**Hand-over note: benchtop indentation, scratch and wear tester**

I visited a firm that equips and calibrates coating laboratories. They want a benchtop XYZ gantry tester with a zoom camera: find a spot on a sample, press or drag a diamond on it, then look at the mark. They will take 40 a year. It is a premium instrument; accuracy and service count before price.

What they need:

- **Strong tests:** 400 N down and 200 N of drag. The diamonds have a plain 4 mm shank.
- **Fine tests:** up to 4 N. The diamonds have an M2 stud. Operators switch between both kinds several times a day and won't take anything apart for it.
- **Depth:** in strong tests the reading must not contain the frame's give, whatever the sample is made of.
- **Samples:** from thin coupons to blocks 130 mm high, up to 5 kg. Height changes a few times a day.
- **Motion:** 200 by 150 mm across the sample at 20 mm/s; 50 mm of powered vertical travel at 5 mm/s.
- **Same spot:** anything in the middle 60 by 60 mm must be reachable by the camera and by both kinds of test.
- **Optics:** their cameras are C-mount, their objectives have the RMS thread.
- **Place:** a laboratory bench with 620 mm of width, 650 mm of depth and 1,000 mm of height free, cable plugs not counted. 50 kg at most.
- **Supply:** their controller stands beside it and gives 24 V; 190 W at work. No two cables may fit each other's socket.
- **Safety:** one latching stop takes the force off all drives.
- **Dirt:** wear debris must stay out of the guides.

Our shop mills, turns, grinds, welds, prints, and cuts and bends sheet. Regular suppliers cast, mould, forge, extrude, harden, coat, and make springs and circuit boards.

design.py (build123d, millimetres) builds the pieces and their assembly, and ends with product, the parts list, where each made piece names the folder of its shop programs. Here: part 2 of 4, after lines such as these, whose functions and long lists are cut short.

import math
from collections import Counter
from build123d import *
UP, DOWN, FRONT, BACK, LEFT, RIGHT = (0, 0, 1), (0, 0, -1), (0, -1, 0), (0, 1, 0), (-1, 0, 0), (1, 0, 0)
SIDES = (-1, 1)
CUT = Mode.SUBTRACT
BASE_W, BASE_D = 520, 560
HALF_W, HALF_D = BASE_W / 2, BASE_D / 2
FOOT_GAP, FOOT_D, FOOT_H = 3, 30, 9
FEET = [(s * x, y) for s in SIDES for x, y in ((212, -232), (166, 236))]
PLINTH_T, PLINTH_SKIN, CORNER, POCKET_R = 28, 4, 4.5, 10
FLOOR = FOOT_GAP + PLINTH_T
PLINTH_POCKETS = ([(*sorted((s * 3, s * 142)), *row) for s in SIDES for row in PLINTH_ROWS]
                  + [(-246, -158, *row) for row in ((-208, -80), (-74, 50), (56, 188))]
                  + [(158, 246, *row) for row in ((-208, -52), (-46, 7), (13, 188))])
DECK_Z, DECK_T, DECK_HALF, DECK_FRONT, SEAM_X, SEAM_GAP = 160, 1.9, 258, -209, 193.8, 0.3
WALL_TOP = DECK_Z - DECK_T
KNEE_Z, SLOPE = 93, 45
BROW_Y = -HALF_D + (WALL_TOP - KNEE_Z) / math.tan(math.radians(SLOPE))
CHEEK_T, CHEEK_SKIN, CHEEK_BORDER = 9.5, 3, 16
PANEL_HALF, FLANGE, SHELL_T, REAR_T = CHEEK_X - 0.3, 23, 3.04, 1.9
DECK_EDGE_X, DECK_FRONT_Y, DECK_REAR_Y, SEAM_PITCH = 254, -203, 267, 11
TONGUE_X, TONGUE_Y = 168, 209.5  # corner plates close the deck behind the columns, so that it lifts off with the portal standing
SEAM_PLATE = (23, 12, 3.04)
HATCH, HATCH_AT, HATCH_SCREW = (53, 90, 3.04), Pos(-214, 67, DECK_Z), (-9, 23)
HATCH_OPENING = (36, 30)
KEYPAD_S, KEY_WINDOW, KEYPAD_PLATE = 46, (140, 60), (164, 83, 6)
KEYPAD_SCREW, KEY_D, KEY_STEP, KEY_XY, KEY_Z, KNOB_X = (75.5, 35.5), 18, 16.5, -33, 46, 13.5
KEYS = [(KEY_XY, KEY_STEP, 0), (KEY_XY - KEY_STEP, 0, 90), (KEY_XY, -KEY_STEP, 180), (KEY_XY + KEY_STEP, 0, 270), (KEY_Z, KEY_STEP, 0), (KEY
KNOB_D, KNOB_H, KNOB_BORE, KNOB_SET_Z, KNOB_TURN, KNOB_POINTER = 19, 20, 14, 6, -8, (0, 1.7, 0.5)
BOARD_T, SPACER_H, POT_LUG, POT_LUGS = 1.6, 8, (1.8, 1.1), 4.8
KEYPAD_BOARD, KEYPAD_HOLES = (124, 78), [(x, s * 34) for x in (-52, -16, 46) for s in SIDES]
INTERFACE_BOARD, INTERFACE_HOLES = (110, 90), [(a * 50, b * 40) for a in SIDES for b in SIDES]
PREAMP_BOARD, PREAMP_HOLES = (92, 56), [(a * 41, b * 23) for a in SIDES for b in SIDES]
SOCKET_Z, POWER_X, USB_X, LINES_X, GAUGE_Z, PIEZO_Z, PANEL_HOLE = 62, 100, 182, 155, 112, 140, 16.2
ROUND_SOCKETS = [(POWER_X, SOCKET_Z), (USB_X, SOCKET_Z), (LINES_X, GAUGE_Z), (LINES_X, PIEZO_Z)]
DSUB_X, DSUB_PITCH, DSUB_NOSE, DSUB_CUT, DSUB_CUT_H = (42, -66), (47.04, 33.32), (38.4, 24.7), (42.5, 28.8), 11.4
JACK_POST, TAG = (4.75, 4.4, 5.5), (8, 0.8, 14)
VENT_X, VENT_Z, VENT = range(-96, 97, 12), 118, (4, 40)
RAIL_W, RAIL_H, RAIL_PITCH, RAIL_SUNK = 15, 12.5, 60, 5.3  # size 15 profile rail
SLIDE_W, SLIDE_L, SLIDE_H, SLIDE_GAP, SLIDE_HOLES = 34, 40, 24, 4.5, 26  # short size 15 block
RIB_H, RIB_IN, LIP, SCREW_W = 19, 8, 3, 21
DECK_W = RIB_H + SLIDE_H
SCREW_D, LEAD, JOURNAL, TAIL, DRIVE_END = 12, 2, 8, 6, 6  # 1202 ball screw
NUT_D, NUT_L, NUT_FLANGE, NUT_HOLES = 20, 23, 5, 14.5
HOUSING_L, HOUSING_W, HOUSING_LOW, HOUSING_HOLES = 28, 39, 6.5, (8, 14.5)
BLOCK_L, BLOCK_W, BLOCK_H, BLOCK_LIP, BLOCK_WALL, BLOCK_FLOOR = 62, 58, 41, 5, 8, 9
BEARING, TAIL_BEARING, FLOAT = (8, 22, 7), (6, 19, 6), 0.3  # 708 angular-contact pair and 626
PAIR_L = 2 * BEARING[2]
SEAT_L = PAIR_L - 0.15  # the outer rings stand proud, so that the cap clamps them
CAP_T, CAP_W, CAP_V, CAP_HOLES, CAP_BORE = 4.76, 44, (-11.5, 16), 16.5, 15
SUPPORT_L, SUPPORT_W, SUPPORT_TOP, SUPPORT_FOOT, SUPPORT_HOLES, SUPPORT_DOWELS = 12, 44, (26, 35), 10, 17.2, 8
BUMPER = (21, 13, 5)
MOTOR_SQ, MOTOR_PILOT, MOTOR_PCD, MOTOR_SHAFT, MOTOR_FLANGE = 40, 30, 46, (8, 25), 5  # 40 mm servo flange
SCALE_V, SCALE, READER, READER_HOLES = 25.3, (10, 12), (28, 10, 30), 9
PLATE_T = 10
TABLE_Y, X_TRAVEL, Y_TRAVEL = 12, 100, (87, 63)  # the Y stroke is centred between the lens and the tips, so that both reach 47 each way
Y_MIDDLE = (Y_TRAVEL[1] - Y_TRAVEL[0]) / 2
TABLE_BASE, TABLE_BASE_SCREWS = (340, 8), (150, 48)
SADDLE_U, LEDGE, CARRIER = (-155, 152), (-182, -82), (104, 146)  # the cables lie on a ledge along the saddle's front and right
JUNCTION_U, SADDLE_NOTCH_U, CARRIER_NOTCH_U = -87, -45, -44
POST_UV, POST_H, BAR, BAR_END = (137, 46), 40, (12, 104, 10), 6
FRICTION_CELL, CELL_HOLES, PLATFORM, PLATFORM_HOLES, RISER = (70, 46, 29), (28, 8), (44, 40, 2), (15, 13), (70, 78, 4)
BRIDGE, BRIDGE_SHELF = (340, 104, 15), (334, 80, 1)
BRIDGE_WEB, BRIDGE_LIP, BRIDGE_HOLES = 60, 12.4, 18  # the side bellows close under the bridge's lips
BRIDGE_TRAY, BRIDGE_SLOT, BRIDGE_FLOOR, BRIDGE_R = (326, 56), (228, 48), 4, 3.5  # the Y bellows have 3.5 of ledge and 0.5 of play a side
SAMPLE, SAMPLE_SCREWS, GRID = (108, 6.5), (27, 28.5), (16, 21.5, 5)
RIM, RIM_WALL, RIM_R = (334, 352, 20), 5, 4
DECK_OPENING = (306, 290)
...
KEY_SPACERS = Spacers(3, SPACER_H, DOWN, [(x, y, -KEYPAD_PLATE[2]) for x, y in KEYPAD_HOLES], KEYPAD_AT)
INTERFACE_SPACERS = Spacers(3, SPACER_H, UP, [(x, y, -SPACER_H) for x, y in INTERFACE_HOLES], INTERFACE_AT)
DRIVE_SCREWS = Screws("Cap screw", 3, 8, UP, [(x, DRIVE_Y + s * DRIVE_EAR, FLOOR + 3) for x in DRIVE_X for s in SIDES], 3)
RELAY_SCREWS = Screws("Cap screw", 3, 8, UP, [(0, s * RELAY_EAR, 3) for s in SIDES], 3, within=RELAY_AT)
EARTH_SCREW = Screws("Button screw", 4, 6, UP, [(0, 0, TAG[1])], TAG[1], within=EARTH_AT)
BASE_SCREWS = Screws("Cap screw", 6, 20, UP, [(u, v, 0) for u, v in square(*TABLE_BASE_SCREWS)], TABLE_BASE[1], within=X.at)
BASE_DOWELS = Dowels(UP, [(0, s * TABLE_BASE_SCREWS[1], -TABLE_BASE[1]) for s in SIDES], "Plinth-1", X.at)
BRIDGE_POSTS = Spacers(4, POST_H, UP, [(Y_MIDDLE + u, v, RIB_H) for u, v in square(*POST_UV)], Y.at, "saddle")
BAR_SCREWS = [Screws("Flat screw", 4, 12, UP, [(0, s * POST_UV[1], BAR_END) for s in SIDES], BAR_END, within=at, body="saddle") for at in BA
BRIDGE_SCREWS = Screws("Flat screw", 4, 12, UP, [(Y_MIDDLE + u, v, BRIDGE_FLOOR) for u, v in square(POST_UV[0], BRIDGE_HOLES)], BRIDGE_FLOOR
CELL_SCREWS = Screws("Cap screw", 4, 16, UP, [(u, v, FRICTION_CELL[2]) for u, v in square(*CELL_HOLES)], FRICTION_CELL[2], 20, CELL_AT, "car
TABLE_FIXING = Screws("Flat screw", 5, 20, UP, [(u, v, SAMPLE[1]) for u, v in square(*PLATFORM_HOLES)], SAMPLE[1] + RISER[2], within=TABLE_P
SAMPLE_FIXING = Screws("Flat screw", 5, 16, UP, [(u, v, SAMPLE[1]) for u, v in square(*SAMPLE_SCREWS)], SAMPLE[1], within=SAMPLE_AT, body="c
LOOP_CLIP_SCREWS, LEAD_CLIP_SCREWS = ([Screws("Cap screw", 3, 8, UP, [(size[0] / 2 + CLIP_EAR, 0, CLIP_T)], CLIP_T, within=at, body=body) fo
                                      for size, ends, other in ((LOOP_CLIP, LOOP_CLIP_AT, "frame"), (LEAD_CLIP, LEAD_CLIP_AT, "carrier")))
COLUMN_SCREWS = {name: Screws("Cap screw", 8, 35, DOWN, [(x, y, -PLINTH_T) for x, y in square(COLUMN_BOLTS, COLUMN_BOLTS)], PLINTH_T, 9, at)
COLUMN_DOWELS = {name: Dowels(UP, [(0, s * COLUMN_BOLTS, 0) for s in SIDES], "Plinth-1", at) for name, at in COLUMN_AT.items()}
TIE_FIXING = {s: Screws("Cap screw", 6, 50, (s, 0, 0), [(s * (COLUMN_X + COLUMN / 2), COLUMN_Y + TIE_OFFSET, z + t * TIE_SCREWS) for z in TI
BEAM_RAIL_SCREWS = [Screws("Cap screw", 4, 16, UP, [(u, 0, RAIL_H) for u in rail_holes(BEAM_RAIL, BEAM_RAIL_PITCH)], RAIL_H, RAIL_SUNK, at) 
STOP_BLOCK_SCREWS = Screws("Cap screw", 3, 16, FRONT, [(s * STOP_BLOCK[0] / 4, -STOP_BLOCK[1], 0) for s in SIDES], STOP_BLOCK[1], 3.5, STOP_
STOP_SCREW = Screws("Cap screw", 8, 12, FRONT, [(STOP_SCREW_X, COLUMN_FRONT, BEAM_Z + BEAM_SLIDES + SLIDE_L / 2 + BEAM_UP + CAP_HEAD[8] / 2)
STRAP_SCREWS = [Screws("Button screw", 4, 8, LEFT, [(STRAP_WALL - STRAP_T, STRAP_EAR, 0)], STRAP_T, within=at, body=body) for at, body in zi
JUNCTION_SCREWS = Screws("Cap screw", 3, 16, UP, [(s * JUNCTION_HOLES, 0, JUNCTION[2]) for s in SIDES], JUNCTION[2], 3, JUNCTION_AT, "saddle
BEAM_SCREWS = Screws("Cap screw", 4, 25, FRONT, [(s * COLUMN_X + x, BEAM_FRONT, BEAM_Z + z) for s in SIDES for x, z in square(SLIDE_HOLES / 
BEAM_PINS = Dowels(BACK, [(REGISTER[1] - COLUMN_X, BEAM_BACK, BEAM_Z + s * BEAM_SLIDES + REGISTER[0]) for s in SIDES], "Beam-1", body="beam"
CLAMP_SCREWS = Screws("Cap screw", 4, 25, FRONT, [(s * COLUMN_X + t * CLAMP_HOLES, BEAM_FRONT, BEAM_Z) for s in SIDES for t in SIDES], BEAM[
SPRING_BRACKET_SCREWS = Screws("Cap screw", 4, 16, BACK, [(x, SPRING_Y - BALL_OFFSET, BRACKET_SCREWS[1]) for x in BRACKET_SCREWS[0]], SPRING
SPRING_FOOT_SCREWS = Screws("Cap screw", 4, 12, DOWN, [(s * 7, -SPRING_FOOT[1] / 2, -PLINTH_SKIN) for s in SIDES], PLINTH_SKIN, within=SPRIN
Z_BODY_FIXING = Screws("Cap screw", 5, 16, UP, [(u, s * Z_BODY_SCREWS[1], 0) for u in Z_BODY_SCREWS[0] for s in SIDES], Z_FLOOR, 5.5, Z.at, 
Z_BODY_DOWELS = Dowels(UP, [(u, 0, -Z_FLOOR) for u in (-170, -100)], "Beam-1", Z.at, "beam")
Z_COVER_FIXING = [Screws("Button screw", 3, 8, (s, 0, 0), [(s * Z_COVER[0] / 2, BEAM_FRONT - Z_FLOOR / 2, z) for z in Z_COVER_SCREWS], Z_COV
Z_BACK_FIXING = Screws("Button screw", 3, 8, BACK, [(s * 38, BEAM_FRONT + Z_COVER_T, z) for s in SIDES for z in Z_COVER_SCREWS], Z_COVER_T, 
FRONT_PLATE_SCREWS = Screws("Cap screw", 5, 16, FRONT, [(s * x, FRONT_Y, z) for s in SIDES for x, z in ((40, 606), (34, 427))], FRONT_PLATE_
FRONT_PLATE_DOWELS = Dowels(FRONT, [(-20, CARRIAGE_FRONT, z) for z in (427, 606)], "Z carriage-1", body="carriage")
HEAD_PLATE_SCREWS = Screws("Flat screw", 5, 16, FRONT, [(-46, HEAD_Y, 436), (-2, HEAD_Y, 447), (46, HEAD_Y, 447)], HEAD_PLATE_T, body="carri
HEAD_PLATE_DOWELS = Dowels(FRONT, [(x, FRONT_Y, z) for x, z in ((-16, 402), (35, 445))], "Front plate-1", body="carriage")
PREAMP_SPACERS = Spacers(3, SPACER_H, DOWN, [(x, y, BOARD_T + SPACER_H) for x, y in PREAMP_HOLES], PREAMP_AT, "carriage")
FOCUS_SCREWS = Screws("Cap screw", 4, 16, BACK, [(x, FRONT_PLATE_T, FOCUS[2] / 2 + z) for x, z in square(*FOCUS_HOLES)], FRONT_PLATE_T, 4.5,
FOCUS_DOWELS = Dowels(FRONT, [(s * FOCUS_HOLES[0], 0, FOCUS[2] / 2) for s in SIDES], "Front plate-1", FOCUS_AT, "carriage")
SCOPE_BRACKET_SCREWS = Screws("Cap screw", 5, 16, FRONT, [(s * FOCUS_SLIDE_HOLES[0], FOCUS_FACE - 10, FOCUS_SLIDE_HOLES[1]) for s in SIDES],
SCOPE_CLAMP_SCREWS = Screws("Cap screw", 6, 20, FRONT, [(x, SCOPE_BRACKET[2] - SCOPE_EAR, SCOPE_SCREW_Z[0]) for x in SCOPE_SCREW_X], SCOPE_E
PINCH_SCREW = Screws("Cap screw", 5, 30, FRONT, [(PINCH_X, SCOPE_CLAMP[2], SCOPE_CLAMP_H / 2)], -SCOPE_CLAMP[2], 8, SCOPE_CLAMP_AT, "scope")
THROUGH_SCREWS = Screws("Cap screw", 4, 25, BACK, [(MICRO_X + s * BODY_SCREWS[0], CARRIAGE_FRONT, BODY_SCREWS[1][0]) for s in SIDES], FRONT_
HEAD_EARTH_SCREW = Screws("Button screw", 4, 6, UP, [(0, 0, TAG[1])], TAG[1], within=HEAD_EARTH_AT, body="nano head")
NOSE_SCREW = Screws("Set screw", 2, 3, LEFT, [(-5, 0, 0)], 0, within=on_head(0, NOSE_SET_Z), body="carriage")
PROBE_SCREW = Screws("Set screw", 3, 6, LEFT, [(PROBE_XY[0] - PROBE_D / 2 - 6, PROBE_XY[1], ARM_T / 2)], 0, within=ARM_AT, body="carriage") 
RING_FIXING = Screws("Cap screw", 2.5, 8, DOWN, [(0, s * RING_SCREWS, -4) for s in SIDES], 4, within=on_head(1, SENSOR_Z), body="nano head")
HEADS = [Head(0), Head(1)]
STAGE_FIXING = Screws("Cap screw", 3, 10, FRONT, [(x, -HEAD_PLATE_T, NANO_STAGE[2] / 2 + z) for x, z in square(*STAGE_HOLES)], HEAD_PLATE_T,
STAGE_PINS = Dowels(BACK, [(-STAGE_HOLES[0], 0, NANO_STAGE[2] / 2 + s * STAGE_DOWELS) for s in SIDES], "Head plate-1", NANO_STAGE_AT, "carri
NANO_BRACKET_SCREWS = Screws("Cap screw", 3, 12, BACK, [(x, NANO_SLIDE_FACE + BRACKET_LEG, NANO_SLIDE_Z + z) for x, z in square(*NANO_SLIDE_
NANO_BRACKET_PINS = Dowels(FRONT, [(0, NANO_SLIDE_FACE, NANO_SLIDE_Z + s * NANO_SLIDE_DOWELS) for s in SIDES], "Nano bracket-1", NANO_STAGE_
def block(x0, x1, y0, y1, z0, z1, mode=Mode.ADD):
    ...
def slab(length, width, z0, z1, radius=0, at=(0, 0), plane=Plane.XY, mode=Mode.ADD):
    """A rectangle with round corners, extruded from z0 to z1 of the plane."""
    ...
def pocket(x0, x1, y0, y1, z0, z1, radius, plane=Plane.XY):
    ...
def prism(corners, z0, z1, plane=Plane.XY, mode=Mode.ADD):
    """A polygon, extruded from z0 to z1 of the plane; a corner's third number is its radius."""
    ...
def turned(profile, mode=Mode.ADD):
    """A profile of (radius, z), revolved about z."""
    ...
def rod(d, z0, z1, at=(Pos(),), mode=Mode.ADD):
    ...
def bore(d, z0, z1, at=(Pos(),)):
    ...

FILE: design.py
def sink(d, depth, at, width=None):
    """A countersink or lead-in at the mouth of a hole, of 90 degrees unless its width is given."""
    with Locations(*[place * Pos(0, 0, -depth / 2) for place in at]):
        Cone(d / 2, d / 2 + (width or depth), depth, mode=CUT)


def hexagon(flats, z0, z1, mode=Mode.ADD):
    with BuildSketch(Plane.XY.offset(z0)) as outline:
        RegularPolygon(flats / 2, 6, major_radius=False)
    extrude(outline.sketch, amount=z1 - z0, mode=mode)


def folded(line, t, z0, z1, plane):
    """Sheet of thickness t along a line that turns left, with bends of inner radius t."""
    normals = [Vector(a[1] - b[1], b[0] - a[0]).normalized() for a, b in zip(line, line[1:])]
    mitres = [normals[0], *((m + n) / (1 + m.dot(n)) for m, n in zip(normals, normals[1:])), normals[-1]]
    inner = [(p[0] + m.X * t, p[1] + m.Y * t) for p, m in zip(line, mitres)]
    prism([line[0], *((*p, 2 * t) for p in line[1:-1]), line[-1], inner[-1], *((*p, t) for p in inner[-2:0:-1]), inner[0]], z0, z1, plane)


def local(pattern, place):
    return [place.inverse() * face for face in pattern.faces]


def clearance(place, *patterns):
    for s in patterns:
        at = local(s, place)
        bore(CLEAR[s.d], 0, -s.grip, at)
        if s.sunk:
            bore(COUNTERBORE[s.d], 0, -s.sunk, at)
        if s.kind == "Flat screw":
            sink(CLEAR[s.d], (2.24 * s.d - CLEAR[s.d]) / 2, at)


def threaded(d, depth, at, start=0):
    bore(d, -start, -start - depth, at)
    bore(round(d - PITCH[d], 1), -start, -start - depth - 2 * PITCH[d], at)


def tapped(place, *patterns, through=0):
    for s in patterns:
        if through:
            bore(s.d, -s.grip, -s.grip - through, local(s, place))
        else:
            threaded(s.d, math.ceil(s.length + s.sunk - s.grip + 1.5 * PITCH[s.d]), local(s, place), s.grip)


def reamed(place, *patterns, side, to=0):
    """Dowel holes: side -1 is the press fit under the joint, side 1 the slip fit above it.

    They are reamed all the way to the depth given; without one, the pilot goes on under the reamer's end."""
    for s in patterns:
        d, depth = DOWEL_PRESS if side < 0 else DOWEL_SLIP, DOWEL[1] / 2 + 0.5
        bore(d, 0, side * (to or depth), local(s, place))
        if not to:
            bore(DOWEL_PILOT, 0, side * (depth + 1), local(s, place))


def clinch_holes(place, *patterns):
    for s in patterns:
        bore(CLINCH[s.d][0], 0, -s.sheet, local(s, place))


FRONT_VIEW, SIDE_VIEW = Plane.XZ, Plane.YZ  # x and z, with depth toward the front; y and z, with depth to the right


# ---------------------------------------------------------------- base
def make_plinth():
    with BuildPart() as plinth:
        slab(BASE_W, BASE_D, -PLINTH_T, 0)
        chamfer(plinth.edges().filter_by(Axis.Z), CORNER)
        chamfer(plinth.edges().group_by(Axis.Z)[-1], 0.8)
        for room in PLINTH_POCKETS:
            pocket(*room, -PLINTH_T, -PLINTH_SKIN, POCKET_R)
        feet = [frame((x, y, -PLINTH_T), DOWN) for x, y in FEET]
        bore(FOOT_D + 4, 0, FOOT_GAP - FOOT_H, feet)
        threaded(8, 14, feet, FOOT_H - FOOT_GAP)
        clearance(PLINTH_AT, *CHEEK_SCREWS.values(), *COLUMN_SCREWS.values(), SHELL_SCREWS, REAR_SCREWS, SPRING_FOOT_SCREWS)
        tapped(PLINTH_AT, BASE_SCREWS, DRIVE_SCREWS, RELAY_SCREWS, INTERFACE_SPACERS, EARTH_SCREW, LOOP_CLIP_SCREWS[1])
        reamed(PLINTH_AT, BASE_DOWELS, *COLUMN_DOWELS.values(), side=-1, to=DOWEL[1] / 2 + 1)
    return plinth.part


def make_cheek(side):
    top, knee, border = WALL_TOP - FLOOR, KNEE_Z - FLOOR, CHEEK_BORDER
    lean = border * math.tan(math.radians(SLOPE / 2))
    with BuildPart() as cheek:
        prism([(-HALF_D, 0), (HALF_D, 0), (HALF_D, top), (BROW_Y, top), (-HALF_D, knee)], 0, side * CHEEK_T, SIDE_VIEW)
        outer = cheek.faces().sort_by(Axis.X)[-1 if side > 0 else 0]
        chamfer(outer.edges().filter_by(Axis.Y, reverse=True), CORNER)
        corners = [(border - HALF_D, border), (HALF_D - border, border), (HALF_D - border, top - border), (BROW_Y + lean, top - border), (border - HALF_D, knee - lean)]
        prism([(*c, POCKET_R) for c in corners], 0, side * (CHEEK_T - CHEEK_SKIN), SIDE_VIEW, CUT)
        tapped(CHEEK_AT[side], CHEEK_SCREWS[side], DECK_SIDE_SCREWS[side])
        if side > 0:
            bore(PANEL_HOLE, 0, -CHEEK_SKIN, [CHEEK_AT[side].inverse() * BUTTON_AT])  # for the stop button
    return cheek.part


def make_left_cheek():
    return make_cheek(-1)


def make_right_cheek():
    return make_cheek(1)


def make_front_shell():
    top, brow = WALL_TOP - FLOOR, BROW_Y + HALF_D
    with BuildPart() as shell:
        folded([(brow + FLANGE - 3, top), (brow, top), (0, KNEE_Z - FLOOR), (0, 0), (FLANGE, 0)], SHELL_T, -PANEL_HALF, PANEL_HALF, SIDE_VIEW)
        slab(*KEY_WINDOW, -SHELL_T, 0, 3, plane=Plane(SHELL_AT.inverse() * SLOPE_AT), mode=CUT)
        clearance(SHELL_AT, KEYPAD_FIXING)
        clinch_holes(SHELL_AT, *SHELL_NUTS)
    return shell.part


def make_rear_panel():
    top, z = WALL_TOP - FLOOR, SOCKET_Z - FLOOR
    with BuildPart() as panel:
        folded([(-FLANGE, 0), (0, 0), (0, top), (-FLANGE, top)], REAR_T, -PANEL_HALF, PANEL_HALF, SIDE_VIEW)
        bore(PANEL_HOLE, 0, REAR_T, [frame((x, 0, h - FLOOR), FRONT) for x, h in ROUND_SOCKETS])
        for x, width, pitch in zip(DSUB_X, DSUB_CUT, DSUB_PITCH):
            slab(width, DSUB_CUT_H, 0, REAR_T, 2, (x, z), FRONT_VIEW, CUT)  # the plug's shell passes through it
            slab(pitch + CLEAR[3], CLEAR[3], 0, REAR_T, CLEAR[3], (x, z), FRONT_VIEW, CUT)
        for x in VENT_X:
            slab(*VENT, 0, REAR_T, VENT[0], (x, VENT_Z - FLOOR), FRONT_VIEW, CUT)
        clinch_holes(REAR_AT, *REAR_NUTS)
    return panel.part


def deck_sheet(name, corners):
    """A part of the deck, notched where it meets the left column and the cable grommet."""
    prism(corners, 0, DECK_T)
    slab(COLUMN + 1, COLUMN + 1, 0, DECK_T, 1, (-COLUMN_X, COLUMN_Y), mode=CUT)
    slab(2 * (GROMMET[0] + 3), GROMMET[1] + 3, 0, DECK_T, (GROMMET[0] + 3) / 2, (BUNDLE_X + (GROMMET[0] + 3) / 2, BUNDLE_Y), mode=CUT)
    clearance(DECK_AT, DECK_FRONT_SCREWS, DECK_REAR_SCREWS, DECK_SIDE_SCREWS[-1], SEAM_SCREWS[name])


def make_deck():
    right, tongue, step = (v - SEAM_GAP / 2 for v in (SEAM_X, TONGUE_X, TONGUE_Y))
    with BuildPart() as deck:
        deck_sheet("Deck", [(-DECK_HALF, DECK_FRONT, 2), (right, DECK_FRONT), (right, step), (tongue, step), (tongue, HALF_D - 1), (-tongue, HALF_D - 1), (-tongue, step), (-DECK_HALF, step)])
        slab(*DECK_OPENING, 0, DECK_T, 4, (0, TABLE_Y + Y_MIDDLE), mode=CUT)
        pocket(-COLUMN_IN - 6, SPRING_X + 9.5, SPRING_Y - 9.5, TONGUE_Y + 5, 0, DECK_T, 3)  # the gas spring's way, too narrow for a finger
        slab(*HATCH_OPENING, 0, DECK_T, 3, tuple(HATCH_AT.position)[:2], mode=CUT)
        clearance(DECK_AT, RIM_FIXING)
        clinch_holes(DECK_AT, HATCH_NUTS)
    return deck.part


def make_left_corner():
    inner, front = TONGUE_X + SEAM_GAP / 2, TONGUE_Y + SEAM_GAP / 2
    with BuildPart() as corner:
        deck_sheet("Left corner", [(-DECK_HALF, front), (-inner, front), (-inner, HALF_D - 1), (-DECK_HALF, HALF_D - 1, 4)])
    return corner.part


def make_right_corner():
    inner, front, outer = TONGUE_X + SEAM_GAP / 2, TONGUE_Y + SEAM_GAP / 2, SEAM_X - SEAM_GAP / 2
    with BuildPart() as corner:
        deck_sheet("Right corner", [(inner, front), (outer, front), (outer, HALF_D - 1), (inner, HALF_D - 1)])
    return corner.part

def make_deck_strip():
    with BuildPart() as strip:
        prism([(SEAM_X + SEAM_GAP / 2, DECK_FRONT), (DECK_HALF, DECK_FRONT, 2), (DECK_HALF, HALF_D - 1, 4), (SEAM_X + SEAM_GAP / 2, HALF_D - 1)], 0, DECK_T)
        slab(COLUMN + 11, COLUMN + 1, 0, DECK_T, 1, (COLUMN_X - 5, COLUMN_Y), mode=CUT)
        clearance(DECK_AT, DECK_FRONT_SCREWS, DECK_REAR_SCREWS, DECK_SIDE_SCREWS[1], SEAM_SCREWS["Deck strip"])
    return strip.part


def make_seam_plate():
    with BuildPart() as plate:
        slab(*SEAM_PLATE[:2], 0, SEAM_PLATE[2], 3)
        bore(3, 0, SEAM_PLATE[2], [Pos(s * SEAM_PITCH / 2, 0) for s in SIDES])  # M3
    return plate.part


def make_hatch_plate():
    with BuildPart() as plate:
        slab(*HATCH[:2], 0, HATCH[2], 1.5)
        clearance(HATCH_AT, HATCH_SCREWS)
    return plate.part


def make_keypad_plate():
    with BuildPart() as plate:
        slab(*KEYPAD_PLATE[:2], -KEYPAD_PLATE[2], 0, 3)
        bore(KEY_D + 0.6, 0, -KEYPAD_PLATE[2], [Pos(x, y) for x, y, _ in KEYS])
        bore(7.5, 0, -KEYPAD_PLATE[2], [Pos(KNOB_X, 0)])
        tapped(KEYPAD_AT, KEYPAD_FIXING, KEY_SPACERS, through=KEYPAD_PLATE[2])
    return plate.part


def make_knob():
    r, (start, width, depth) = KNOB_D / 2, KNOB_POINTER
    with BuildPart() as knob:
        turned([(0, 0), (r - 0.4, 0), (r, 0.4), (r, KNOB_H - 1), (r - 1, KNOB_H), (0, KNOB_H)])
        bore(6.03, 0, KNOB_BORE)
        bore(5.8, 0, KNOB_BORE + 1)
        bore(3, 0, r + 1, [frame((0, 0, KNOB_SET_Z), LEFT)])
        slab(KNOB_D, width, KNOB_H - depth, KNOB_H, width, (start + r, 0), mode=CUT)  # pointer
    return knob.part


def board(size, holes, slots=()):
    with BuildPart() as pcb:
        slab(*size, 0, BOARD_T)
        for at in slots:
            slab(*POT_LUG, 0, BOARD_T, POT_LUG[1], at, mode=CUT)
        bore(3.2, 0, BOARD_T, [Pos(*p) for p in holes])
    return pcb.part


def make_keypad_board():
    return board(KEYPAD_BOARD, KEYPAD_HOLES, [(KNOB_X, s * POT_LUGS) for s in SIDES])


def make_interface_board():
    return board(INTERFACE_BOARD, INTERFACE_HOLES)


def make_preamp_board():
    return board(PREAMP_BOARD, PREAMP_HOLES)


# ---------------------------------------------------------------- the three ball-screw axes
def channel(stage, u0, u1, width, rib_end=None):
    """The fixed plate of an axis: a floor and two ribs, each with a shoulder for its rail."""
    slab(u1 - u0, width, -stage.floor, 0, at=((u0 + u1) / 2, 0))
    for s in SIDES:
        block(u0, rib_end or u1, s * (stage.gauge - RIB_IN), s * width / 2, 0, RIB_H)
        block(u0, rib_end or u1, s * (stage.gauge + RAIL_W / 2), s * width / 2, RIB_H, RIB_H + LIP)
    tapped(stage.at, stage.rail_screws)
    tapped(stage.at, stage.block_screws, stage.support_screws, stage.switch_screws, *([stage.scale_screws] if stage.scale else []), through=stage.floor)
    reamed(stage.at, stage.block_dowels, stage.support_dowels, side=-1, to=stage.floor)


def riding(stage, place, plate):
    """The holes that fix a moving plate to the blocks, the nut housing and the read head of its axis."""
    clearance(place, stage.slide_screws, stage.housing_screws, *([stage.reader_screws] if stage.scale else []))
    reamed(place, stage.housing_dowels, side=1, to=plate)
    reamed(place, stage.register_pins, side=-1)


def make_table_base():
    with BuildPart() as base:
        channel(X, -TABLE_BASE[0] / 2, TABLE_BASE[0] / 2, 2 * (X.gauge + LIP) + RAIL_W)
        for s in SIDES:
            for t in SIDES:
                pocket(s * 10, s * 136, t * 35, t * 62, -X.floor, 0, 7)
        clearance(X.at, BASE_SCREWS)
        reamed(X.at, BASE_DOWELS, side=1, to=X.floor)
    return base.part


def make_saddle():
    half = Y.gauge + LIP + RAIL_W / 2
    with BuildPart() as saddle:
        block(LEDGE[0], SADDLE_U[1], LEDGE[1], half, -PLATE_T, 0)
        channel(Y, *SADDLE_U, 2 * half)
        slab(20, 22, -PLATE_T, 0, 5, (SADDLE_NOTCH_U, LEDGE[1]), mode=CUT)  # for the X read head's lead
        riding(X, Y.at, PLATE_T)
        tapped(Y.at, BRIDGE_POSTS)
        tapped(Y.at, JUNCTION_SCREWS, LOOP_CLIP_SCREWS[0], LEAD_CLIP_SCREWS[0], through=PLATE_T)
    return saddle.part


def make_carrier():
    with BuildPart() as carrier:
        slab(*CARRIER, 0, PLATE_T, 4)
        slab(28, 10, 0, PLATE_T, 5, (-CARRIER[0] / 2, SCALE_V), mode=CUT)  # for the Y read head's lead
        riding(Y, Y.plate_at, PLATE_T)
        tapped(Y.plate_at, CELL_SCREWS, LEAD_CLIP_SCREWS[1], through=PLATE_T)
    return carrier.part


def make_z_body():
    with BuildPart() as body:
        channel(Z, *Z_BODY_U, Z_BODY_W, rib_end=Z.rail[0] + Z.rail[1] / 2)
        clearance(Z.at, Z_BODY_FIXING)
        reamed(Z.at, Z_BODY_DOWELS, side=1, to=Z_FLOOR)
        tapped(Z.at, *Z_COVER_FIXING)
        tapped(Z.at, Z_BACK_FIXING, through=Z_FLOOR)
    return body.part


def make_bearing_block():
    """Bearing seat and motor pilot open the same way, so that one set-up bores both."""
    seat, face = [frame((SEAT_L, 0, SCREW_W), RIGHT)], [frame((BLOCK_L, 0, SCREW_W), RIGHT)]
    with BuildPart() as bracket:
        block(-BLOCK_LIP, BLOCK_L, -BLOCK_W / 2, BLOCK_W / 2, 0, BLOCK_H)
        chamfer(bracket.edges().filter_by(Axis.X).group_by(Axis.Z)[-1], 3)
        block(SEAT_L, BLOCK_L - BLOCK_WALL, -BLOCK_W / 2, BLOCK_W / 2, BLOCK_FLOOR, BLOCK_H, CUT)
        bore(BEARING[1], 0, -SEAT_L, seat)
        bore(CAP_BORE + 1, 0, -SEAT_L - BLOCK_LIP, seat)
        sink(BEARING[1], 0.3, seat, LEAD_IN)
        bore(MOTOR_PILOT + 0.03, 0, -3, face)
        bore(BEARING[1] + 1.5, 0, -BLOCK_WALL, face)
        sink(MOTOR_PILOT + 0.03, LEAD_IN, face)
        clearance(X.block_at, X.block_screws, X.cap_screws)
        reamed(X.block_at, X.block_dowels, side=1, to=BLOCK_FLOOR)
        tapped(X.block_at, X.motor_screws)
    return bracket.part


def make_bearing_cap():
    with BuildPart() as cap:
        slab(CAP_W, CAP_V[1] - CAP_V[0], 0, CAP_T, 4, (0, sum(CAP_V) / 2))
        bore(CAP_BORE, 0, CAP_T)
        tapped(X.on_screw(X.block + PAIR_L), X.cap_screws, through=CAP_T)
    return cap.part


def make_nut_housing():
    seat = [frame((-HOUSING_L / 2, 0, 0), LEFT)]
    with BuildPart() as housing:
        block(-HOUSING_L / 2, HOUSING_L / 2, -HOUSING_W / 2, HOUSING_W / 2, HOUSING_LOW - SCREW_W, DECK_W - SCREW_W)
        chamfer(housing.edges().filter_by(Axis.X).group_by(Axis.Z)[0], 6)
        bore(NUT_D + 0.04, 0, -NUT_L - 1, seat)
        bore(SCREW_D + 1.5, 0, -HOUSING_L, seat)
        sink(NUT_D + 0.04, LEAD_IN, seat)
        tapped(X.housing_at, X.nut_screws, X.housing_screws)
        reamed(X.housing_at, X.housing_dowels, side=-1)
    return housing.part


def make_end_support():
    seat = [frame((-SUPPORT_L, 0, SCREW_W), LEFT)]
    foot, neck, top = SUPPORT_W / 2, SUPPORT_TOP[0] / 2, SUPPORT_TOP[1]
    with BuildPart() as support:
        block(-SUPPORT_L, 0, -foot, foot, 0, SUPPORT_FOOT)
        block(-SUPPORT_L, 0, -neck, neck, 0, top)
        bore(TAIL_BEARING[1] + 0.02, 0, -TAIL_BEARING[2] - 2 * FLOAT, seat)
        bore(SCREW_D + 1.5, 0, -SUPPORT_L, seat)
        sink(TAIL_BEARING[1] + 0.02, LEAD_IN, seat)
        clearance(X.support_at, X.support_screws)
        tapped(X.support_at, X.keeper_screw, through=SUPPORT_L)
        reamed(X.support_at, X.support_dowels, side=1, to=DOWEL[1] / 2 + 1)
    return support.part


def make_bumper():
    with BuildPart() as bumper:
        rod(BUMPER[0], 0, BUMPER[2])
        bore(BUMPER[1], 0, BUMPER[2])
    return bumper.part


# ---------------------------------------------------------------- table top
def make_bridge_bar():
    with BuildPart() as bar:
        slab(*BAR[:2], 0, BAR_END)
        slab(BAR[0], BRIDGE_WEB, 0, BAR[2])
        clearance(BAR_AT[0], BAR_SCREWS[0])
        tapped(BAR_AT[0], BRIDGE_SCREWS, through=BAR[2])
    return bar.part


def make_bridge():
    with BuildPart() as bridge:
        slab(*BRIDGE[:2], BRIDGE_LIP, BRIDGE[2], 1)
        slab(BRIDGE[0], BRIDGE_WEB, 0, BRIDGE_LIP)
        slab(*BRIDGE_SHELF[:2], BRIDGE[2] - BRIDGE_SHELF[2], BRIDGE[2], BRIDGE_R, mode=CUT)
        slab(*BRIDGE_TRAY, BRIDGE_FLOOR, BRIDGE[2], mode=CUT)
        bore(2 * BRIDGE_R, BRIDGE_FLOOR, BRIDGE[2], [Pos(*p) for p in square(BRIDGE_TRAY[0] / 2, BRIDGE_TRAY[1] / 2 - BRIDGE_R)])  # room for the bellows' corners
        slab(*BRIDGE_SLOT, 0, BRIDGE[2], BRIDGE_R, (Y_MIDDLE, 0), mode=CUT)
        clearance(BRIDGE_AT, BRIDGE_SCREWS)
    return bridge.part


def make_table_plate():
    with BuildPart() as plate:
        slab(SAMPLE[0], SAMPLE[0], 0, SAMPLE[1], 1)
        chamfer(plate.edges().group_by(Axis.Z)[-1], 0.4)
        slab(*RISER[:2], -RISER[2], 0, 2)
        clearance(TABLE_PLATE_AT, TABLE_FIXING)
        tapped(TABLE_PLATE_AT, SAMPLE_FIXING, through=SAMPLE[1] + RISER[2])
    return plate.part


def make_sample_plate():
    with BuildPart() as plate:
        slab(SAMPLE[0], SAMPLE[0], 0, SAMPLE[1], 1)
        with GridLocations(GRID[0], GRID[1], GRID[2], GRID[2]):
            Hole(4 / 2)  # M4 for sample clamps
        clearance(SAMPLE_AT, SAMPLE_FIXING)
    return plate.part


def make_rim():
    with BuildPart() as rim:
        slab(*RIM[:2], 0, RIM[2], RIM_R)
        chamfer(rim.edges().group_by(Axis.Z)[-1], 1)
        slab(RIM[0] - 2 * RIM_WALL, RIM[1] - 2 * RIM_WALL, 0, RIM[2], 3, mode=CUT)
        tapped(RIM_AT, RIM_FIXING)
        tapped(RIM_AT, *STRIP_FIXING, through=RIM_WALL)
    return rim.part


def make_bellows_strip():
    with BuildPart() as strip:
        slab(STRIP[0], STRIP[1], 0, STRIP[2], 1, (0, STRIP[1] / 2 + 0.3))
        clearance(STRIP_AT[0], STRIP_FIXING[0])
    return strip.part


# ---------------------------------------------------------------- portal and beam
def upright(name):
    """What both columns share: a chamfered square bar on four bolts and two dowels."""
    half, top = COLUMN / 2, TOP_Z - FLOOR
    prism([(i * a, j * b) for i, j, flip in ((1, 1, 1), (-1, 1, -1), (-1, -1, 1), (1, -1, -1)) for a, b in [(half, half - EDGE), (half - EDGE, half)][::flip]], 0, top)
    for s in SIDES:
        for view in (FRONT_VIEW, SIDE_VIEW):
            prism([(s * half, top), (s * (half - EDGE), top), (s * half, top - EDGE)], -half, half, view, CUT)
    tapped(COLUMN_AT[name], COLUMN_SCREWS[name])
    reamed(COLUMN_AT[name], COLUMN_DOWELS[name], side=1, to=DOWEL[1] / 2 + 1)


def rail_seat(width):
    slab(width, BEAM_RAIL + 7, COLUMN / 2 - SEAT_DEPTH, COLUMN / 2, 3.5, (0, BEAM_RAIL_Z - FLOOR), FRONT_VIEW, CUT)


def make_left_column():
    with BuildPart() as column:
        upright("Left column")
        rail_seat(RAIL_SEATS[0])
        clearance(COLUMN_AT["Left column"], TIE_FIXING[-1])
        tapped(COLUMN_AT["Left column"], BEAM_RAIL_SCREWS[0])
    return column.part


def make_right_column():
    with BuildPart() as column:
        upright("Right column")
        rail_seat(RAIL_SEATS[1])
        clearance(COLUMN_AT["Right column"], TIE_FIXING[1])
        tapped(COLUMN_AT["Right column"], BEAM_RAIL_SCREWS[1], STOP_BLOCK_SCREWS, STOP_SCREW, STRAP_SCREWS[0])
    return column.part


def make_tie():
    with BuildPart() as tie:
        block(-COLUMN_IN, COLUMN_IN, 0, TIE_T, -TIE_H / 2, TIE_H / 2)
        chamfer(tie.faces().sort_by(Axis.Y)[0].edges().filter_by(Axis.X), EDGE)
        for s in SIDES:
            for t in SIDES:
                corner = [(s * COLUMN_IN, t * TIE_H / 2), (s * (COLUMN_IN - TIE_CORNER), t * TIE_H / 2), (s * COLUMN_IN, t * (TIE_H / 2 - TIE_CORNER))]
                prism(corner, 0, -TIE_T, FRONT_VIEW, CUT)
                slab(2 * TIE_NOTCH[0], TIE_NOTCH[1], 0, -TIE_STEP[1], TIE_NOTCH[1], (s * COLUMN_IN, t * TIE_SCREWS), FRONT_VIEW, CUT)
            block(s * COLUMN_IN, s * (COLUMN_IN - TIE_STEP[0]), 0, TIE_STEP[1], -TIE_H / 2, TIE_H / 2, CUT)
        slab(*TIE_POCKET[:2], -TIE_T, TIE_POCKET[2] - TIE_T, POCKET_R, plane=FRONT_VIEW, mode=CUT)
        tapped(TIE_AT[0], *TIE_FIXING.values())
    return tie.part


def make_stop_block():
    with BuildPart() as stop:
        slab(STOP_BLOCK[0], STOP_BLOCK[2], 0, STOP_BLOCK[1], plane=FRONT_VIEW)
        clearance(STOP_BLOCK_AT, STOP_BLOCK_SCREWS)
    return stop.part


def make_beam():
    """Solid, as the test load twists it."""
    with BuildPart() as beam:
        slab(BEAM[0], BEAM[2], 0, BEAM[1], plane=FRONT_VIEW)
        chamfer(beam.edges().filter_by(Axis.Y), BEAM_CORNER)
        chamfer(beam.edges().group_by(Axis.Y)[0], 1)
        clearance(BEAM_AT, BEAM_SCREWS, CLAMP_SCREWS)
        tapped(BEAM_AT, Z_BODY_FIXING, SPRING_BRACKET_SCREWS, STRAP_SCREWS[1])
        bore(4 - PITCH[4], 0, -BEAM[1], [frame((x, -BEAM[1], BRACKET_SCREWS[1] - BEAM_Z), FRONT) for x in BRACKET_SCREWS[0]])
        reamed(BEAM_AT, Z_BODY_DOWELS, BEAM_PINS, side=-1)
    return beam.part


def make_clamp_body():
    flank, low = RAIL_W / 2, SEAT_DEPTH + 0.4
    with BuildPart() as body:
        block(-CLAMP_L / 2, CLAMP_L / 2, *CLAMP_V, low, SLIDE_H)
        block(-CLAMP_L / 2, CLAMP_L / 2, -flank - 0.05, flank + 0.4, low, RAIL_H + 0.5, CUT)  # the clamp is shut before its screws are tightened, which brings the fixed jaw onto the rail
        bore(SHOE[0] + 0.1, 0, CLAMP_V[0] - flank - SHOE[1] - 0.3, [frame((0, CLAMP_V[0], LEVER_W), FRONT)])
        bore(6, 0, flank - CLAMP_V[1], [frame((0, CLAMP_V[1], LEVER_W), BACK)])
        tapped(GUIDE_AT[0], CLAMP_SCREWS)
    return body.part


def make_clamp_shoe():
    with BuildPart() as shoe:
        rod(SHOE[0] - 0.1, 0, SHOE[1])
        chamfer(shoe.edges().filter_by(GeomType.CIRCLE), 0.3)
    return shoe.part


def make_spring_bracket():
    x0, x1, z0, z1 = SPRING_BRACKET
    depth = SPRING_Y - BALL_OFFSET - BEAM_BACK
    with BuildPart() as bracket:
        block(x0 - SPRING_X, x1 - SPRING_X, 0, depth, z0 - BALL_Z[1], z1 - BALL_Z[1])
        clearance(SPRING_BRACKET_AT, SPRING_BRACKET_SCREWS)
        threaded(6, 10, [frame((0, depth, 0), BACK)])
    return bracket.part


def make_spring_foot():
    with BuildPart() as foot:
        block(-SPRING_FOOT[0] / 2, SPRING_FOOT[0] / 2, -SPRING_FOOT[1], 0, 0, SPRING_FOOT[2])
        chamfer(foot.edges().filter_by(Axis.Y).group_by(Axis.Z)[-1], 4)
        bore(6, 0, -SPRING_FOOT[1], [frame((0, 0, BALL_Z[0] - FLOOR), BACK)])
        tapped(SPRING_FOOT_AT, SPRING_FOOT_SCREWS)
    return foot.part


# ---------------------------------------------------------------- Z carriage and cover
def make_z_carriage():
    low, top, shoulder, horn, sill, lintel = (z - CARRIAGE_MID for z in (*CARRIAGE_Z, FINGER_Z, HORN_Z, *CARRIAGE_WINDOW[1:]))
    half = CARRIAGE_W / 2
    flank = [(half + 2, low), (half + 2, shoulder - 6), (half, shoulder), (half, horn)]
    with BuildPart() as carriage:
        prism(flank + [(-x, z) for x, z in flank[::-1]], 0, -CARRIAGE_T, FRONT_VIEW)
        pocket(-HORN_X, HORN_X, top, horn + 20, 0, -CARRIAGE_T, 6, FRONT_VIEW)
        pocket(-CARRIAGE_WINDOW[0] / 2, CARRIAGE_WINDOW[0] / 2, sill, lintel, 0, -CARRIAGE_T, 4, FRONT_VIEW)
        riding(Z, CARRIAGE_AT, CARRIAGE_T)
        tapped(CARRIAGE_AT, FRONT_PLATE_SCREWS, through=CARRIAGE_T)
        reamed(CARRIAGE_AT, FRONT_PLATE_DOWELS, side=-1)
    return carriage.part

def make_front_plate():
    z0, z1, cables, optics, horn = (z - CARRIAGE_MID for z in (*FRONT_PLATE_Z, CABLE_Z, OPTICS_CABLE[1], HORN_Z))
    half, skirt, skin = CARRIAGE_W / 2, CARRIAGE_Z[1] - CARRIAGE_MID + 1, SKIRT_T
    with BuildPart() as plate:
        block(-half, half, 0, FRONT_PLATE_T, z0, z1)
        block(-half, half, skin, FRONT_PLATE_T, horn, z1, CUT)  # a thin skirt that slides behind the cover
        pocket(-HORN_X, HORN_X, skirt, z1, -skin, -FRONT_PLATE_T, POCKET_R, FRONT_VIEW)
        pocket(-PREAMP_FORK, PREAMP_FORK, horn, z1 + 20, 0, -skin, POCKET_R, FRONT_VIEW)  # the preamplifier's plugs are reached through it
        for x0, x1, low, high in ((9, 47, cables - 7, cables + 7), (9, 27, cables - 7, -40), (-28, 28, -68, -12), (-9, 9, -30, 80), (-14, 14, optics - 10, skirt + 10)):
            pocket(x0, x1, low, high, -skin, -FRONT_PLATE_T, 7, FRONT_VIEW)  # cable way
        slab(*(v - BUSH_NIP for v in OPTICS_BUSH[:2]), 0, -skin, OPTICS_BUSH[1], (OPTICS_CABLE[0], optics), FRONT_VIEW, CUT)
        slab(*(v + BUSH_NIP for v in CABLE_BUSH[:2]), 0, -skin, CABLE_BUSH[1], (CABLE_X, cables), FRONT_VIEW, CUT)
        clearance(FRONT_PLATE_AT, FRONT_PLATE_SCREWS, FOCUS_SCREWS, THROUGH_SCREWS)
        tapped(FRONT_PLATE_AT, HEAD_PLATE_SCREWS, through=FRONT_PLATE_T)
        tapped(FRONT_PLATE_AT, PREAMP_SPACERS, through=SKIRT_T)
        reamed(FRONT_PLATE_AT, FRONT_PLATE_DOWELS, side=1)
        reamed(FRONT_PLATE_AT, HEAD_PLATE_DOWELS, FOCUS_DOWELS, side=-1)
    return plate.part


def make_head_plate():
    with BuildPart() as plate:
        block(*HEAD_PLATE_X, 0, HEAD_PLATE_T, 0, HEAD_PLATE_TOP - FRONT_PLATE_Z[0])
        slab(*(v - BUSH_NIP for v in CABLE_BUSH[:2]), 0, -HEAD_PLATE_T, CABLE_BUSH[1], (CABLE_X, CABLE_Z - FRONT_PLATE_Z[0]), FRONT_VIEW, CUT)
        pocket(KNOB_NOTCH_X, HEAD_PLATE_X[1] + 20, NANO_STAGE[2], NANO_STAGE[2] + 30, 0, -HEAD_PLATE_T, 5.5, FRONT_VIEW)  # for the fingers at the lift's knob
        clearance(HEAD_PLATE_AT, HEAD_PLATE_SCREWS, THROUGH_SCREWS, HEADS[0].body_screws, STAGE_FIXING)
        reamed(HEAD_PLATE_AT, HEAD_PLATE_DOWELS, side=1, to=HEAD_PLATE_T)
        reamed(HEAD_PLATE_AT, HEADS[0].body_dowels, STAGE_PINS, side=-1, to=HEAD_PLATE_T)
    return plate.part


def make_nano_bracket():
    """Its leg is screwed to the lift's slide; its foot reaches forward under the head plate and carries the nano head."""
    left, right = (STAGE_X - NANO_X + s * NANO_SLIDE[0] / 2 for s in SIDES)
    sill = FRONT_PLATE_Z[0] - HEAD_Z[0]
    foot, top = sill - LIFT_UP - LIFT_GAP, sill + NANO_SLIDE_Z + NANO_SLIDE[2] / 2
    with BuildPart() as bracket:
        prism([(-HEAD_W / 2, 0), (right, 0), (right, top), (left, top), (left, foot, BRACKET_R), (-HEAD_W / 2, foot)], 0, -BRACKET_FOOT, FRONT_VIEW)
        block(-HEAD_W / 2, right, 0, BRACKET_FOOT - BRACKET_LEG, foot, top, CUT)
        clearance(NANO_BRACKET_AT, NANO_BRACKET_SCREWS, HEADS[1].body_screws)
        reamed(NANO_BRACKET_AT, HEADS[1].body_dowels, NANO_BRACKET_PINS, side=-1)
    return bracket.part


def hood(width, depth, t, line, side):
    """A sheet cover: the front, two sides bent back from it, and a roof that follows the line from the back to the front."""
    knee = line[-1][1] - 2 * t - 1.5
    folded([(-width / 2, depth), (-width / 2, 0), (width / 2, 0), (width / 2, depth)], t, 0, knee - 2, Plane.XY)
    block(2 * t - width / 2, width / 2 - 2 * t, 0, t, knee - 2, knee)
    folded([*line, (0, knee)], t, t + SEAM_ROOF - width / 2, width / 2 - t - SEAM_ROOF, SIDE_VIEW)
    for s in SIDES:
        prism([(2 * t, knee - 2), (depth, knee - 2), *side], s * width / 2, s * (width / 2 - t), SIDE_VIEW)


def make_z_cover():
    height, depth = Z_COVER[2] - Z_COVER[1], BEAM_FRONT + Z_COVER_T - Z_COVER_FRONT
    with BuildPart() as cover:
        hood(Z_COVER[0], depth, Z_COVER_T, [(depth, height), (0, height)], [(depth, height - 1), (2 * Z_COVER_T, height - 1, 2)])
        clearance(Z_COVER_AT, *Z_COVER_FIXING)
    return cover.part


def make_z_back():
    height = Z_COVER[2] - Z_COVER[1] - Z_COVER_T - 0.4
    with BuildPart() as back:
        slab(Z_BODY_W - 0.6, height, 0, Z_COVER_T, 1, (0, height / 2))
        slab(GROMMET[1] + 3, GROMMET[0] + 3, 0, Z_COVER_T, GROMMET[0], (-Z_GROMMET_X, Z_GROMMET_Z - Z_COVER[1]), mode=CUT)
        for x in range(-24, 25, 12):
            slab(*VENT, 0, Z_COVER_T, VENT[0], (x, height - 40), mode=CUT)
        clearance(Z_BACK_AT, Z_BACK_FIXING)
    return back.part


def make_scope_bracket():
    x0, x1, front, z0, z1 = SCOPE_BRACKET
    face, top, jaw = front - FRONT_Y, z1 - z0, FOCUS_SLIDE[0] / 2 + 0.05
    with BuildPart() as bracket:
        block(x0, x1, face, -1, 0, top)
        block(x0, x1, -SCOPE_STEP, 0, FINGER_Z - z0, top, CUT)  # a finger's room under the Z cover
        block(-jaw, jaw, FOCUS_FACE, 0, 0, top, CUT)  # it straddles the focus slide
        pocket(x0 + 6, x1 - 6, face + 14, FOCUS_FACE - SCOPE_BRACKET_SCREWS.grip, 0, top, 9)  # for the lamp's lead
        bore(COUNTERBORE[5], 0, -14, [frame((p.position.X, face, p.position.Z), FRONT) for p in local(SCOPE_BRACKET_SCREWS, SCOPE_BRACKET_AT)])  # for the key
        clearance(SCOPE_BRACKET_AT, SCOPE_BRACKET_SCREWS)
        threaded(6, 10, [frame((x, face, z - z0), FRONT) for x in SCOPE_SCREW_X for z in SCOPE_SCREW_Z])
    return bracket.part


def make_scope_clamp():
    x0, x1, front = SCOPE_CLAMP
    back = SCOPE_BRACKET[2] - SCOPE_Y
    ear = back - SCOPE_EAR
    with BuildPart() as clamp:
        prism([(SCOPE_BRACKET[0], back), (SCOPE_BRACKET[0], ear), (x0, ear), (x0, front + 17), (x0 + 17, front), (x1 - 2, front), (x1, front + 2),
               (x1, ear), (SCOPE_BRACKET[1], ear), (SCOPE_BRACKET[1], back)], 0, SCOPE_CLAMP_H)
        bore(TUBE_D + 0.04, 0, SCOPE_CLAMP_H)
        sink(TUBE_D + 0.04, LEAD_IN, [Pos(0, 0, SCOPE_CLAMP_H)])
        clearance(SCOPE_CLAMP_AT, SCOPE_CLAMP_SCREWS, PINCH_SCREW)
        tapped(SCOPE_CLAMP_AT, PINCH_SCREW)
        block(0, x1, -SLIT / 2, SLIT / 2, 0, SCOPE_CLAMP_H, CUT)
    return clamp.part


# ---------------------------------------------------------------- heads
def make_head_body():
    z0, top = HEAD_Z[0], HEAD_Z[1] - HEAD_Z[0]
    nose, under, over, step = HEAD_ARM[0], HEAD_ARM[1] - z0, HEAD_ARM[2] - z0, HEAD_ARM[3]
    wall, high, low, head = HEAD_BACK - HEAD_WALL, SHAFT_TOP - z0, SHAFT_LOW - z0, HEADS[1]
    with BuildPart() as body:
        block(-HEAD_W / 2, HEAD_W / 2, wall, HEAD_BACK, 0, top)
        block(-HEAD_W / 2, HEAD_W / 2, HEAD_BOSS, wall, low, high)
        prism([(nose, under), (wall, under), (wall, top), (step, top), (step, over), (nose, over)], -HEAD_W / 2, HEAD_W / 2, SIDE_VIEW)
        bore(5.2, under, top, [Pos(s * LEAF_SCREWS[0], LEAF_SCREWS[1]) for s in SIDES])  # for the key
        bore(ARM_SEAT[0], under, over)  # guides the overload plunger, or passes the piezo's screw
        bore(ARM_SEAT[1], over - ARM_SEAT[2], over)
        tapped(HEAD_AT[1], head.upper_screws, head.lower_screws, head.sensor_screws, head.cover_screws, head.body_screws, HEAD_EARTH_SCREW)
        tapped(HEAD_AT[0], HEADS[0].body_screws, THROUGH_SCREWS)
        for k in (0, 1):  # as the micro head it sits on the head plate, as the nano head on the lift's bracket
            reamed(HEAD_AT[k], HEADS[k].body_dowels, side=1, to=DOWEL[1] / 2 + 1)
        reamed(HEAD_AT[1], head.sensor_dowels, side=-1)
    return body.part


def head_foot(k):
    """The plate that is screwed and dowelled under a head's body."""
    slab(HEAD_W, HEAD_BACK - SENSOR_FRONT, 0, SENSOR_T, 2, (0, (HEAD_BACK + SENSOR_FRONT) / 2))
    clearance(on_head(k, SENSOR_Z), HEADS[k].sensor_screws)
    reamed(on_head(k, SENSOR_Z), HEADS[k].sensor_dowels, side=1, to=SENSOR_T)


def make_sensor_plate():
    with BuildPart() as plate:
        head_foot(1)
        bore(SENSOR_BORE, 0, SENSOR_T)
        tapped(on_head(1, SENSOR_Z), RING_FIXING, through=SENSOR_T)
    return plate.part


def make_bush_housing():
    """The guide bush is bonded over 16 mm, up to a shoulder."""
    width, front, back, top = TOWER
    with BuildPart() as housing:
        head_foot(0)
        slab(width, back - front, 0, top, 4, (0, (front + back) / 2))
        bore(BUSH_SEAT, 0, BUSH_Z + BUSH[2] - SENSOR_Z)
        sink(BUSH_SEAT, LEAD_IN, [frame((0, 0, 0), DOWN)])
        bore(9.5, 0, top)
        bore(PROBE_D + 1, 0, top, [Pos(*PROBE_XY)])
    return housing.part


def make_stop_yoke():
    """Its posts stand beside the load cell; its front stops the depth probe when that is parked."""
    width, front, back, t = YOKE
    with BuildPart() as yoke:
        block(-width / 2, width / 2, front, back, 0, t)
        for s in SIDES:
            block(s * width / 2, s * (width / 2 - YOKE_POST), -back, back, 0, HEAD_ARM[1] - OVERLOAD - YOKE_Z)
        bore(4.2, 0, t)
    return yoke.part


def make_overload_plunger():
    """The length of its stem and the spring shim set the preload of the disc springs."""
    head, top, r = DISCS_Z - PLUNGER_Z, HEAD_ARM[2] - ARM_SEAT[2] - PLUNGER_Z, PLUNGER_D / 2
    with BuildPart() as plunger:
        turned([(0, 0), (DISC[1] / 2 - 0.3, 0), (DISC[1] / 2, 0.3), (DISC[1] / 2, head), (r, head), (r, top - LEAD_IN), (r - LEAD_IN, top), (0, top)])
        threaded(4, PLUNGER_THREAD, [Pos(0, 0, top)])
    return plunger.part


def leaf_holes(t):
    bore(CLEAR[2.5], 0, t, [Pos(s * LEAF_SCREWS[0], LEAF_SCREWS[1]) for s in SIDES])


def make_micro_leaf():
    """A guide that takes the drag at the shaft's upper end; the cell's button passes no moment. It sits flat and unloaded."""
    root, half = HEAD_BACK - HEAD_WALL - 0.3, LEAF_CLAMP[0] / 2
    with BuildPart() as leaf:
        prism([(-half, root, 1), (-half, HEAD_BOSS), (-5, -6, 3), (5, -6, 3), (half, HEAD_BOSS), (half, root, 1)], 0, LEAF_T)
        bore(4.2, 0, LEAF_T)
        leaf_holes(LEAF_T)
    return leaf.part


def make_nano_leaf():
    """A folded flexure: two legs run forward from the root, and a tongue runs back from them to the shaft.

    Each leaf gives 2.7 N/mm up and down and 1600 N/mm sideways; the pair holds the tip with 190 N/mm."""
    root, half = HEAD_BACK - HEAD_WALL - 0.3, LEAF_CLAMP[0] / 2
    inner, bar = half - LEAF_LEG, LEAF_FRONT + LEAF_BAR
    with BuildPart() as leaf:
        slab(2 * half, root - LEAF_FRONT, 0, LEAF_T, 1.5, (0, (root + LEAF_FRONT) / 2))
        pocket(-inner, inner, SHAFT[0] / 2 + 1, HEAD_BOSS, 0, LEAF_T, LEAF_GAP / 2)
        for s in SIDES:
            pocket(s * inner, s * (inner - LEAF_GAP), bar, HEAD_BOSS - 1, 0, LEAF_T, LEAF_GAP)
        bore(4.2, 0, LEAF_T)
        leaf_holes(LEAF_T)
    return leaf.part


def make_leaf_clamp():
    with BuildPart() as clamp:
        slab(*LEAF_CLAMP[:2], 0, LEAF_CLAMP[2], 1, (0, LEAF_SCREWS[1]))
        leaf_holes(LEAF_CLAMP[2])
    return clamp.part


def stud_end(d, stud=STUD):
    """The profile of a shoulder that clamps a leaf, and of an M4 stud with its relief."""
    return [(d / 2, 0), (1.5, 0), (1.5, STUD_RELIEF), (2, STUD_RELIEF), (2, stud - 0.5), (1.5, stud), (0, stud)]


def make_tip_shaft():
    with BuildPart() as shaft:
        turned([(r, -z) for r, z in stud_end(SHAFT[0])[::-1]] + [(r, SHAFT[1] + z) for r, z in stud_end(SHAFT[0])])
        bore(TOMMY_D, -SHAFT[0], SHAFT[0], [frame((0, 0, SHAFT[1] / 2), RIGHT)])  # for a tommy bar
    return shaft.part


def make_micro_holder():
    """One shaft from the tip to the load cell, hardened and ground where the balls run."""
    top, r = SHAFT_TOP - NOSE_Z, NOSE_D / 2
    with BuildPart() as holder:
        turned([(0, 0), (r - LEAD_IN, 0), (r, LEAD_IN), *((a, top + z) for a, z in stud_end(NOSE_D, MICRO_STUD))])
        bore(TIP_SEAT[0], 0, TIP_SEAT[1])
        bore(DOWEL_PILOT, 0, TIP_SEAT[1] + 1)
        bore(NOSE_SCREW.d, 0, NOSE_D, [frame((0, 0, NOSE_SET_Z - NOSE_Z), LEFT)])
        bore(TOMMY_D, -NOSE_D, NOSE_D, [frame((0, 0, top - NOSE_D), RIGHT)])  # for a tommy bar
    return holder.part


def make_probe_arm():
    x0, x1, y0, y1 = ARM
    with BuildPart() as arm:
        slab(x1 - x0, y1 - y0, 0, ARM_T, 2, ((x0 + x1) / 2, (y0 + y1) / 2))
        bore(SHAFT[0] + 0.03, 0, ARM_T)
        bore(PROBE_D + 0.03, 0, ARM_T, [Pos(*PROBE_XY)])
        bore(3, 0, x1 - x0, [frame((x, y, ARM_T / 2), LEFT) for x, y in ((0, 0), PROBE_XY)])  # M3
        bore(CLEAR[3], 0, -x0, [frame((0, PROBE_XY[1], ARM_T / 2), LEFT)])  # for the key
    return arm.part


def make_nano_holder():
    (d, z0), r = NANO_NOSE, NANO_DISC[0] / 2
    top, disc = NANO_CELL_Z - GAP_SHIM[2] - z0, NANO_DISC[1] - z0
    with BuildPart() as holder:
        turned([(0, 0), (d / 2 - 0.3, 0), (d / 2, 0.3), (d / 2, disc), (r, disc), (r, top - 0.3), (r - 0.3, top), (0, top)])
        threaded(2, NANO_THREAD + 0.6, [frame((0, 0, 0), DOWN)])
        threaded(3, NANO_CELL_STUD + 1, [Pos(0, 0, top)])
        bore(NOSE_HOLE[0], -d, d, [frame((0, 0, NOSE_HOLE[1] - z0), FRONT)])  # a pin through it takes the torque off the cell when the tip is changed
    return holder.part


def head_cover(width):
    knee, top = COVER_Z[1] - COVER_Z[0], COVER_TOP - COVER_Z[0]
    brow, start = top - knee, 2 * COVER_T
    hood(width, COVER_DEPTH, COVER_T, [(COVER_DEPTH, top), (brow, top), (0, knee)], [(COVER_DEPTH, top), (brow, top, start), (start, knee + start)])


def make_micro_cover():
    with BuildPart() as cover:
        head_cover(MICRO_COVER_W)
        block(MICRO_NOTCH[0], MICRO_COVER_W, 0, COVER_DEPTH, 0, MICRO_NOTCH[1] - COVER_Z[0], CUT)
        bore(KEY_HOLE, 0, MICRO_COVER_W, local(PROBE_SCREW, COVER_AT[0]))  # keys reach the set screws of probe and tip from the left
        _, y, z = local(NOSE_SCREW, COVER_AT[0])[0].position
        slab(KEY_HOLE, 2 * z + KEY_HOLE, 0, -MICRO_COVER_W, KEY_HOLE, (y, 0), SIDE_VIEW, CUT)
        clearance(COVER_AT[0], HEADS[0].cover_screws)
    return cover.part


def make_nano_cover():
    with BuildPart() as cover:
        head_cover(NANO_COVER_W)
        clearance(COVER_AT[1], HEADS[1].cover_screws)
    return cover.part


# ---------------------------------------------------------------- bought: fasteners
def shank(d, length):
    turned([(0, 0), (0, -length), (0.39 * d, -length), (d / 2, 0.11 * d - length), (d / 2, 0)])


def make_cap_screw(d, length):
    r = CAP_HEAD[d] / 2
    with BuildPart() as screw:
        shank(d, length)
        turned([(0, 0), (r, 0), (r, 0.9 * d), (0.9 * r, d), (0, d)])
        hexagon(KEY_AF[d], 0.45 * d, d, CUT)
    return screw.part


def make_button_screw(d, length):
    r, h = 0.95 * d, 0.55 * d
    with BuildPart() as screw:
        shank(d, length)
        turned([(0, 0), (r, 0), (r, 0.15 * h), (0.88 * r, 0.45 * h), (0.67 * r, 0.78 * h), (0.42 * r, h), (0, h)])
        hexagon(0.63 * d, 0.3 * h, h, CUT)
    return screw.part


def make_flat_screw(d, length):
    with BuildPart() as screw:
        shank(d, length)
        turned([(0, 0), (1.12 * d, 0), (d / 2, -0.62 * d), (0, -0.62 * d)])
        hexagon(0.63 * d, -0.45 * d, 0, CUT)
    return screw.part


def make_set_screw(d, length):
    with BuildPart() as screw:
        shank(d, length)
        hexagon(d / 2, -d / 2, 0, CUT)
    return screw.part


def make_dowel():
    r, length = DOWEL[0] / 2, DOWEL[1]
    with BuildPart() as pin:
        turned([(0, 0), (r - 0.4, 0), (r, 0.4), (r, length - 0.4), (r - 0.4, length), (0, length)])
    return pin.part


def make_clinch_nut(d):
    hole, body, height = CLINCH[d]
    with BuildPart() as nut:
        turned([(d / 2, -0.9), (hole / 2, -0.9), (hole / 2, 0), (body / 2, 0), (body / 2, height), (d / 2, height)])
    return nut.part


def make_spacer(d, height):
    with BuildPart() as spacer:
        hexagon(2 * d - 1, 0, height)
        shank(d, 2 * d - 1)
        bore(d, height, height - 2 * d)
    return spacer.part


def make_jack_post():
    flats, height, stud = JACK_POST
    with BuildPart() as post:
        hexagon(flats, 0, height)
        shank(3, stud)
        bore(3, 0.8, height)
    return post.part


def make_earth_tag():
    d, t, reach = TAG
    with BuildPart() as tag:
        rod(d, 0, t)
        block(0, reach, -1.75, 1.75, 0, t)
        rod(3.5, reach - 7, reach, [frame((0, 0, 2), RIGHT)])
        bore(4.3, 0, t)
    return tag.part


def make_foot():
    with BuildPart() as foot:
        turned([(0, 0), (FOOT_D / 2 - 1, 0), (FOOT_D / 2, 1), (FOOT_D / 2, FOOT_H), (4, FOOT_H), (4, FOOT_H + 11), (0, FOOT_H + 11)])
    return foot.part
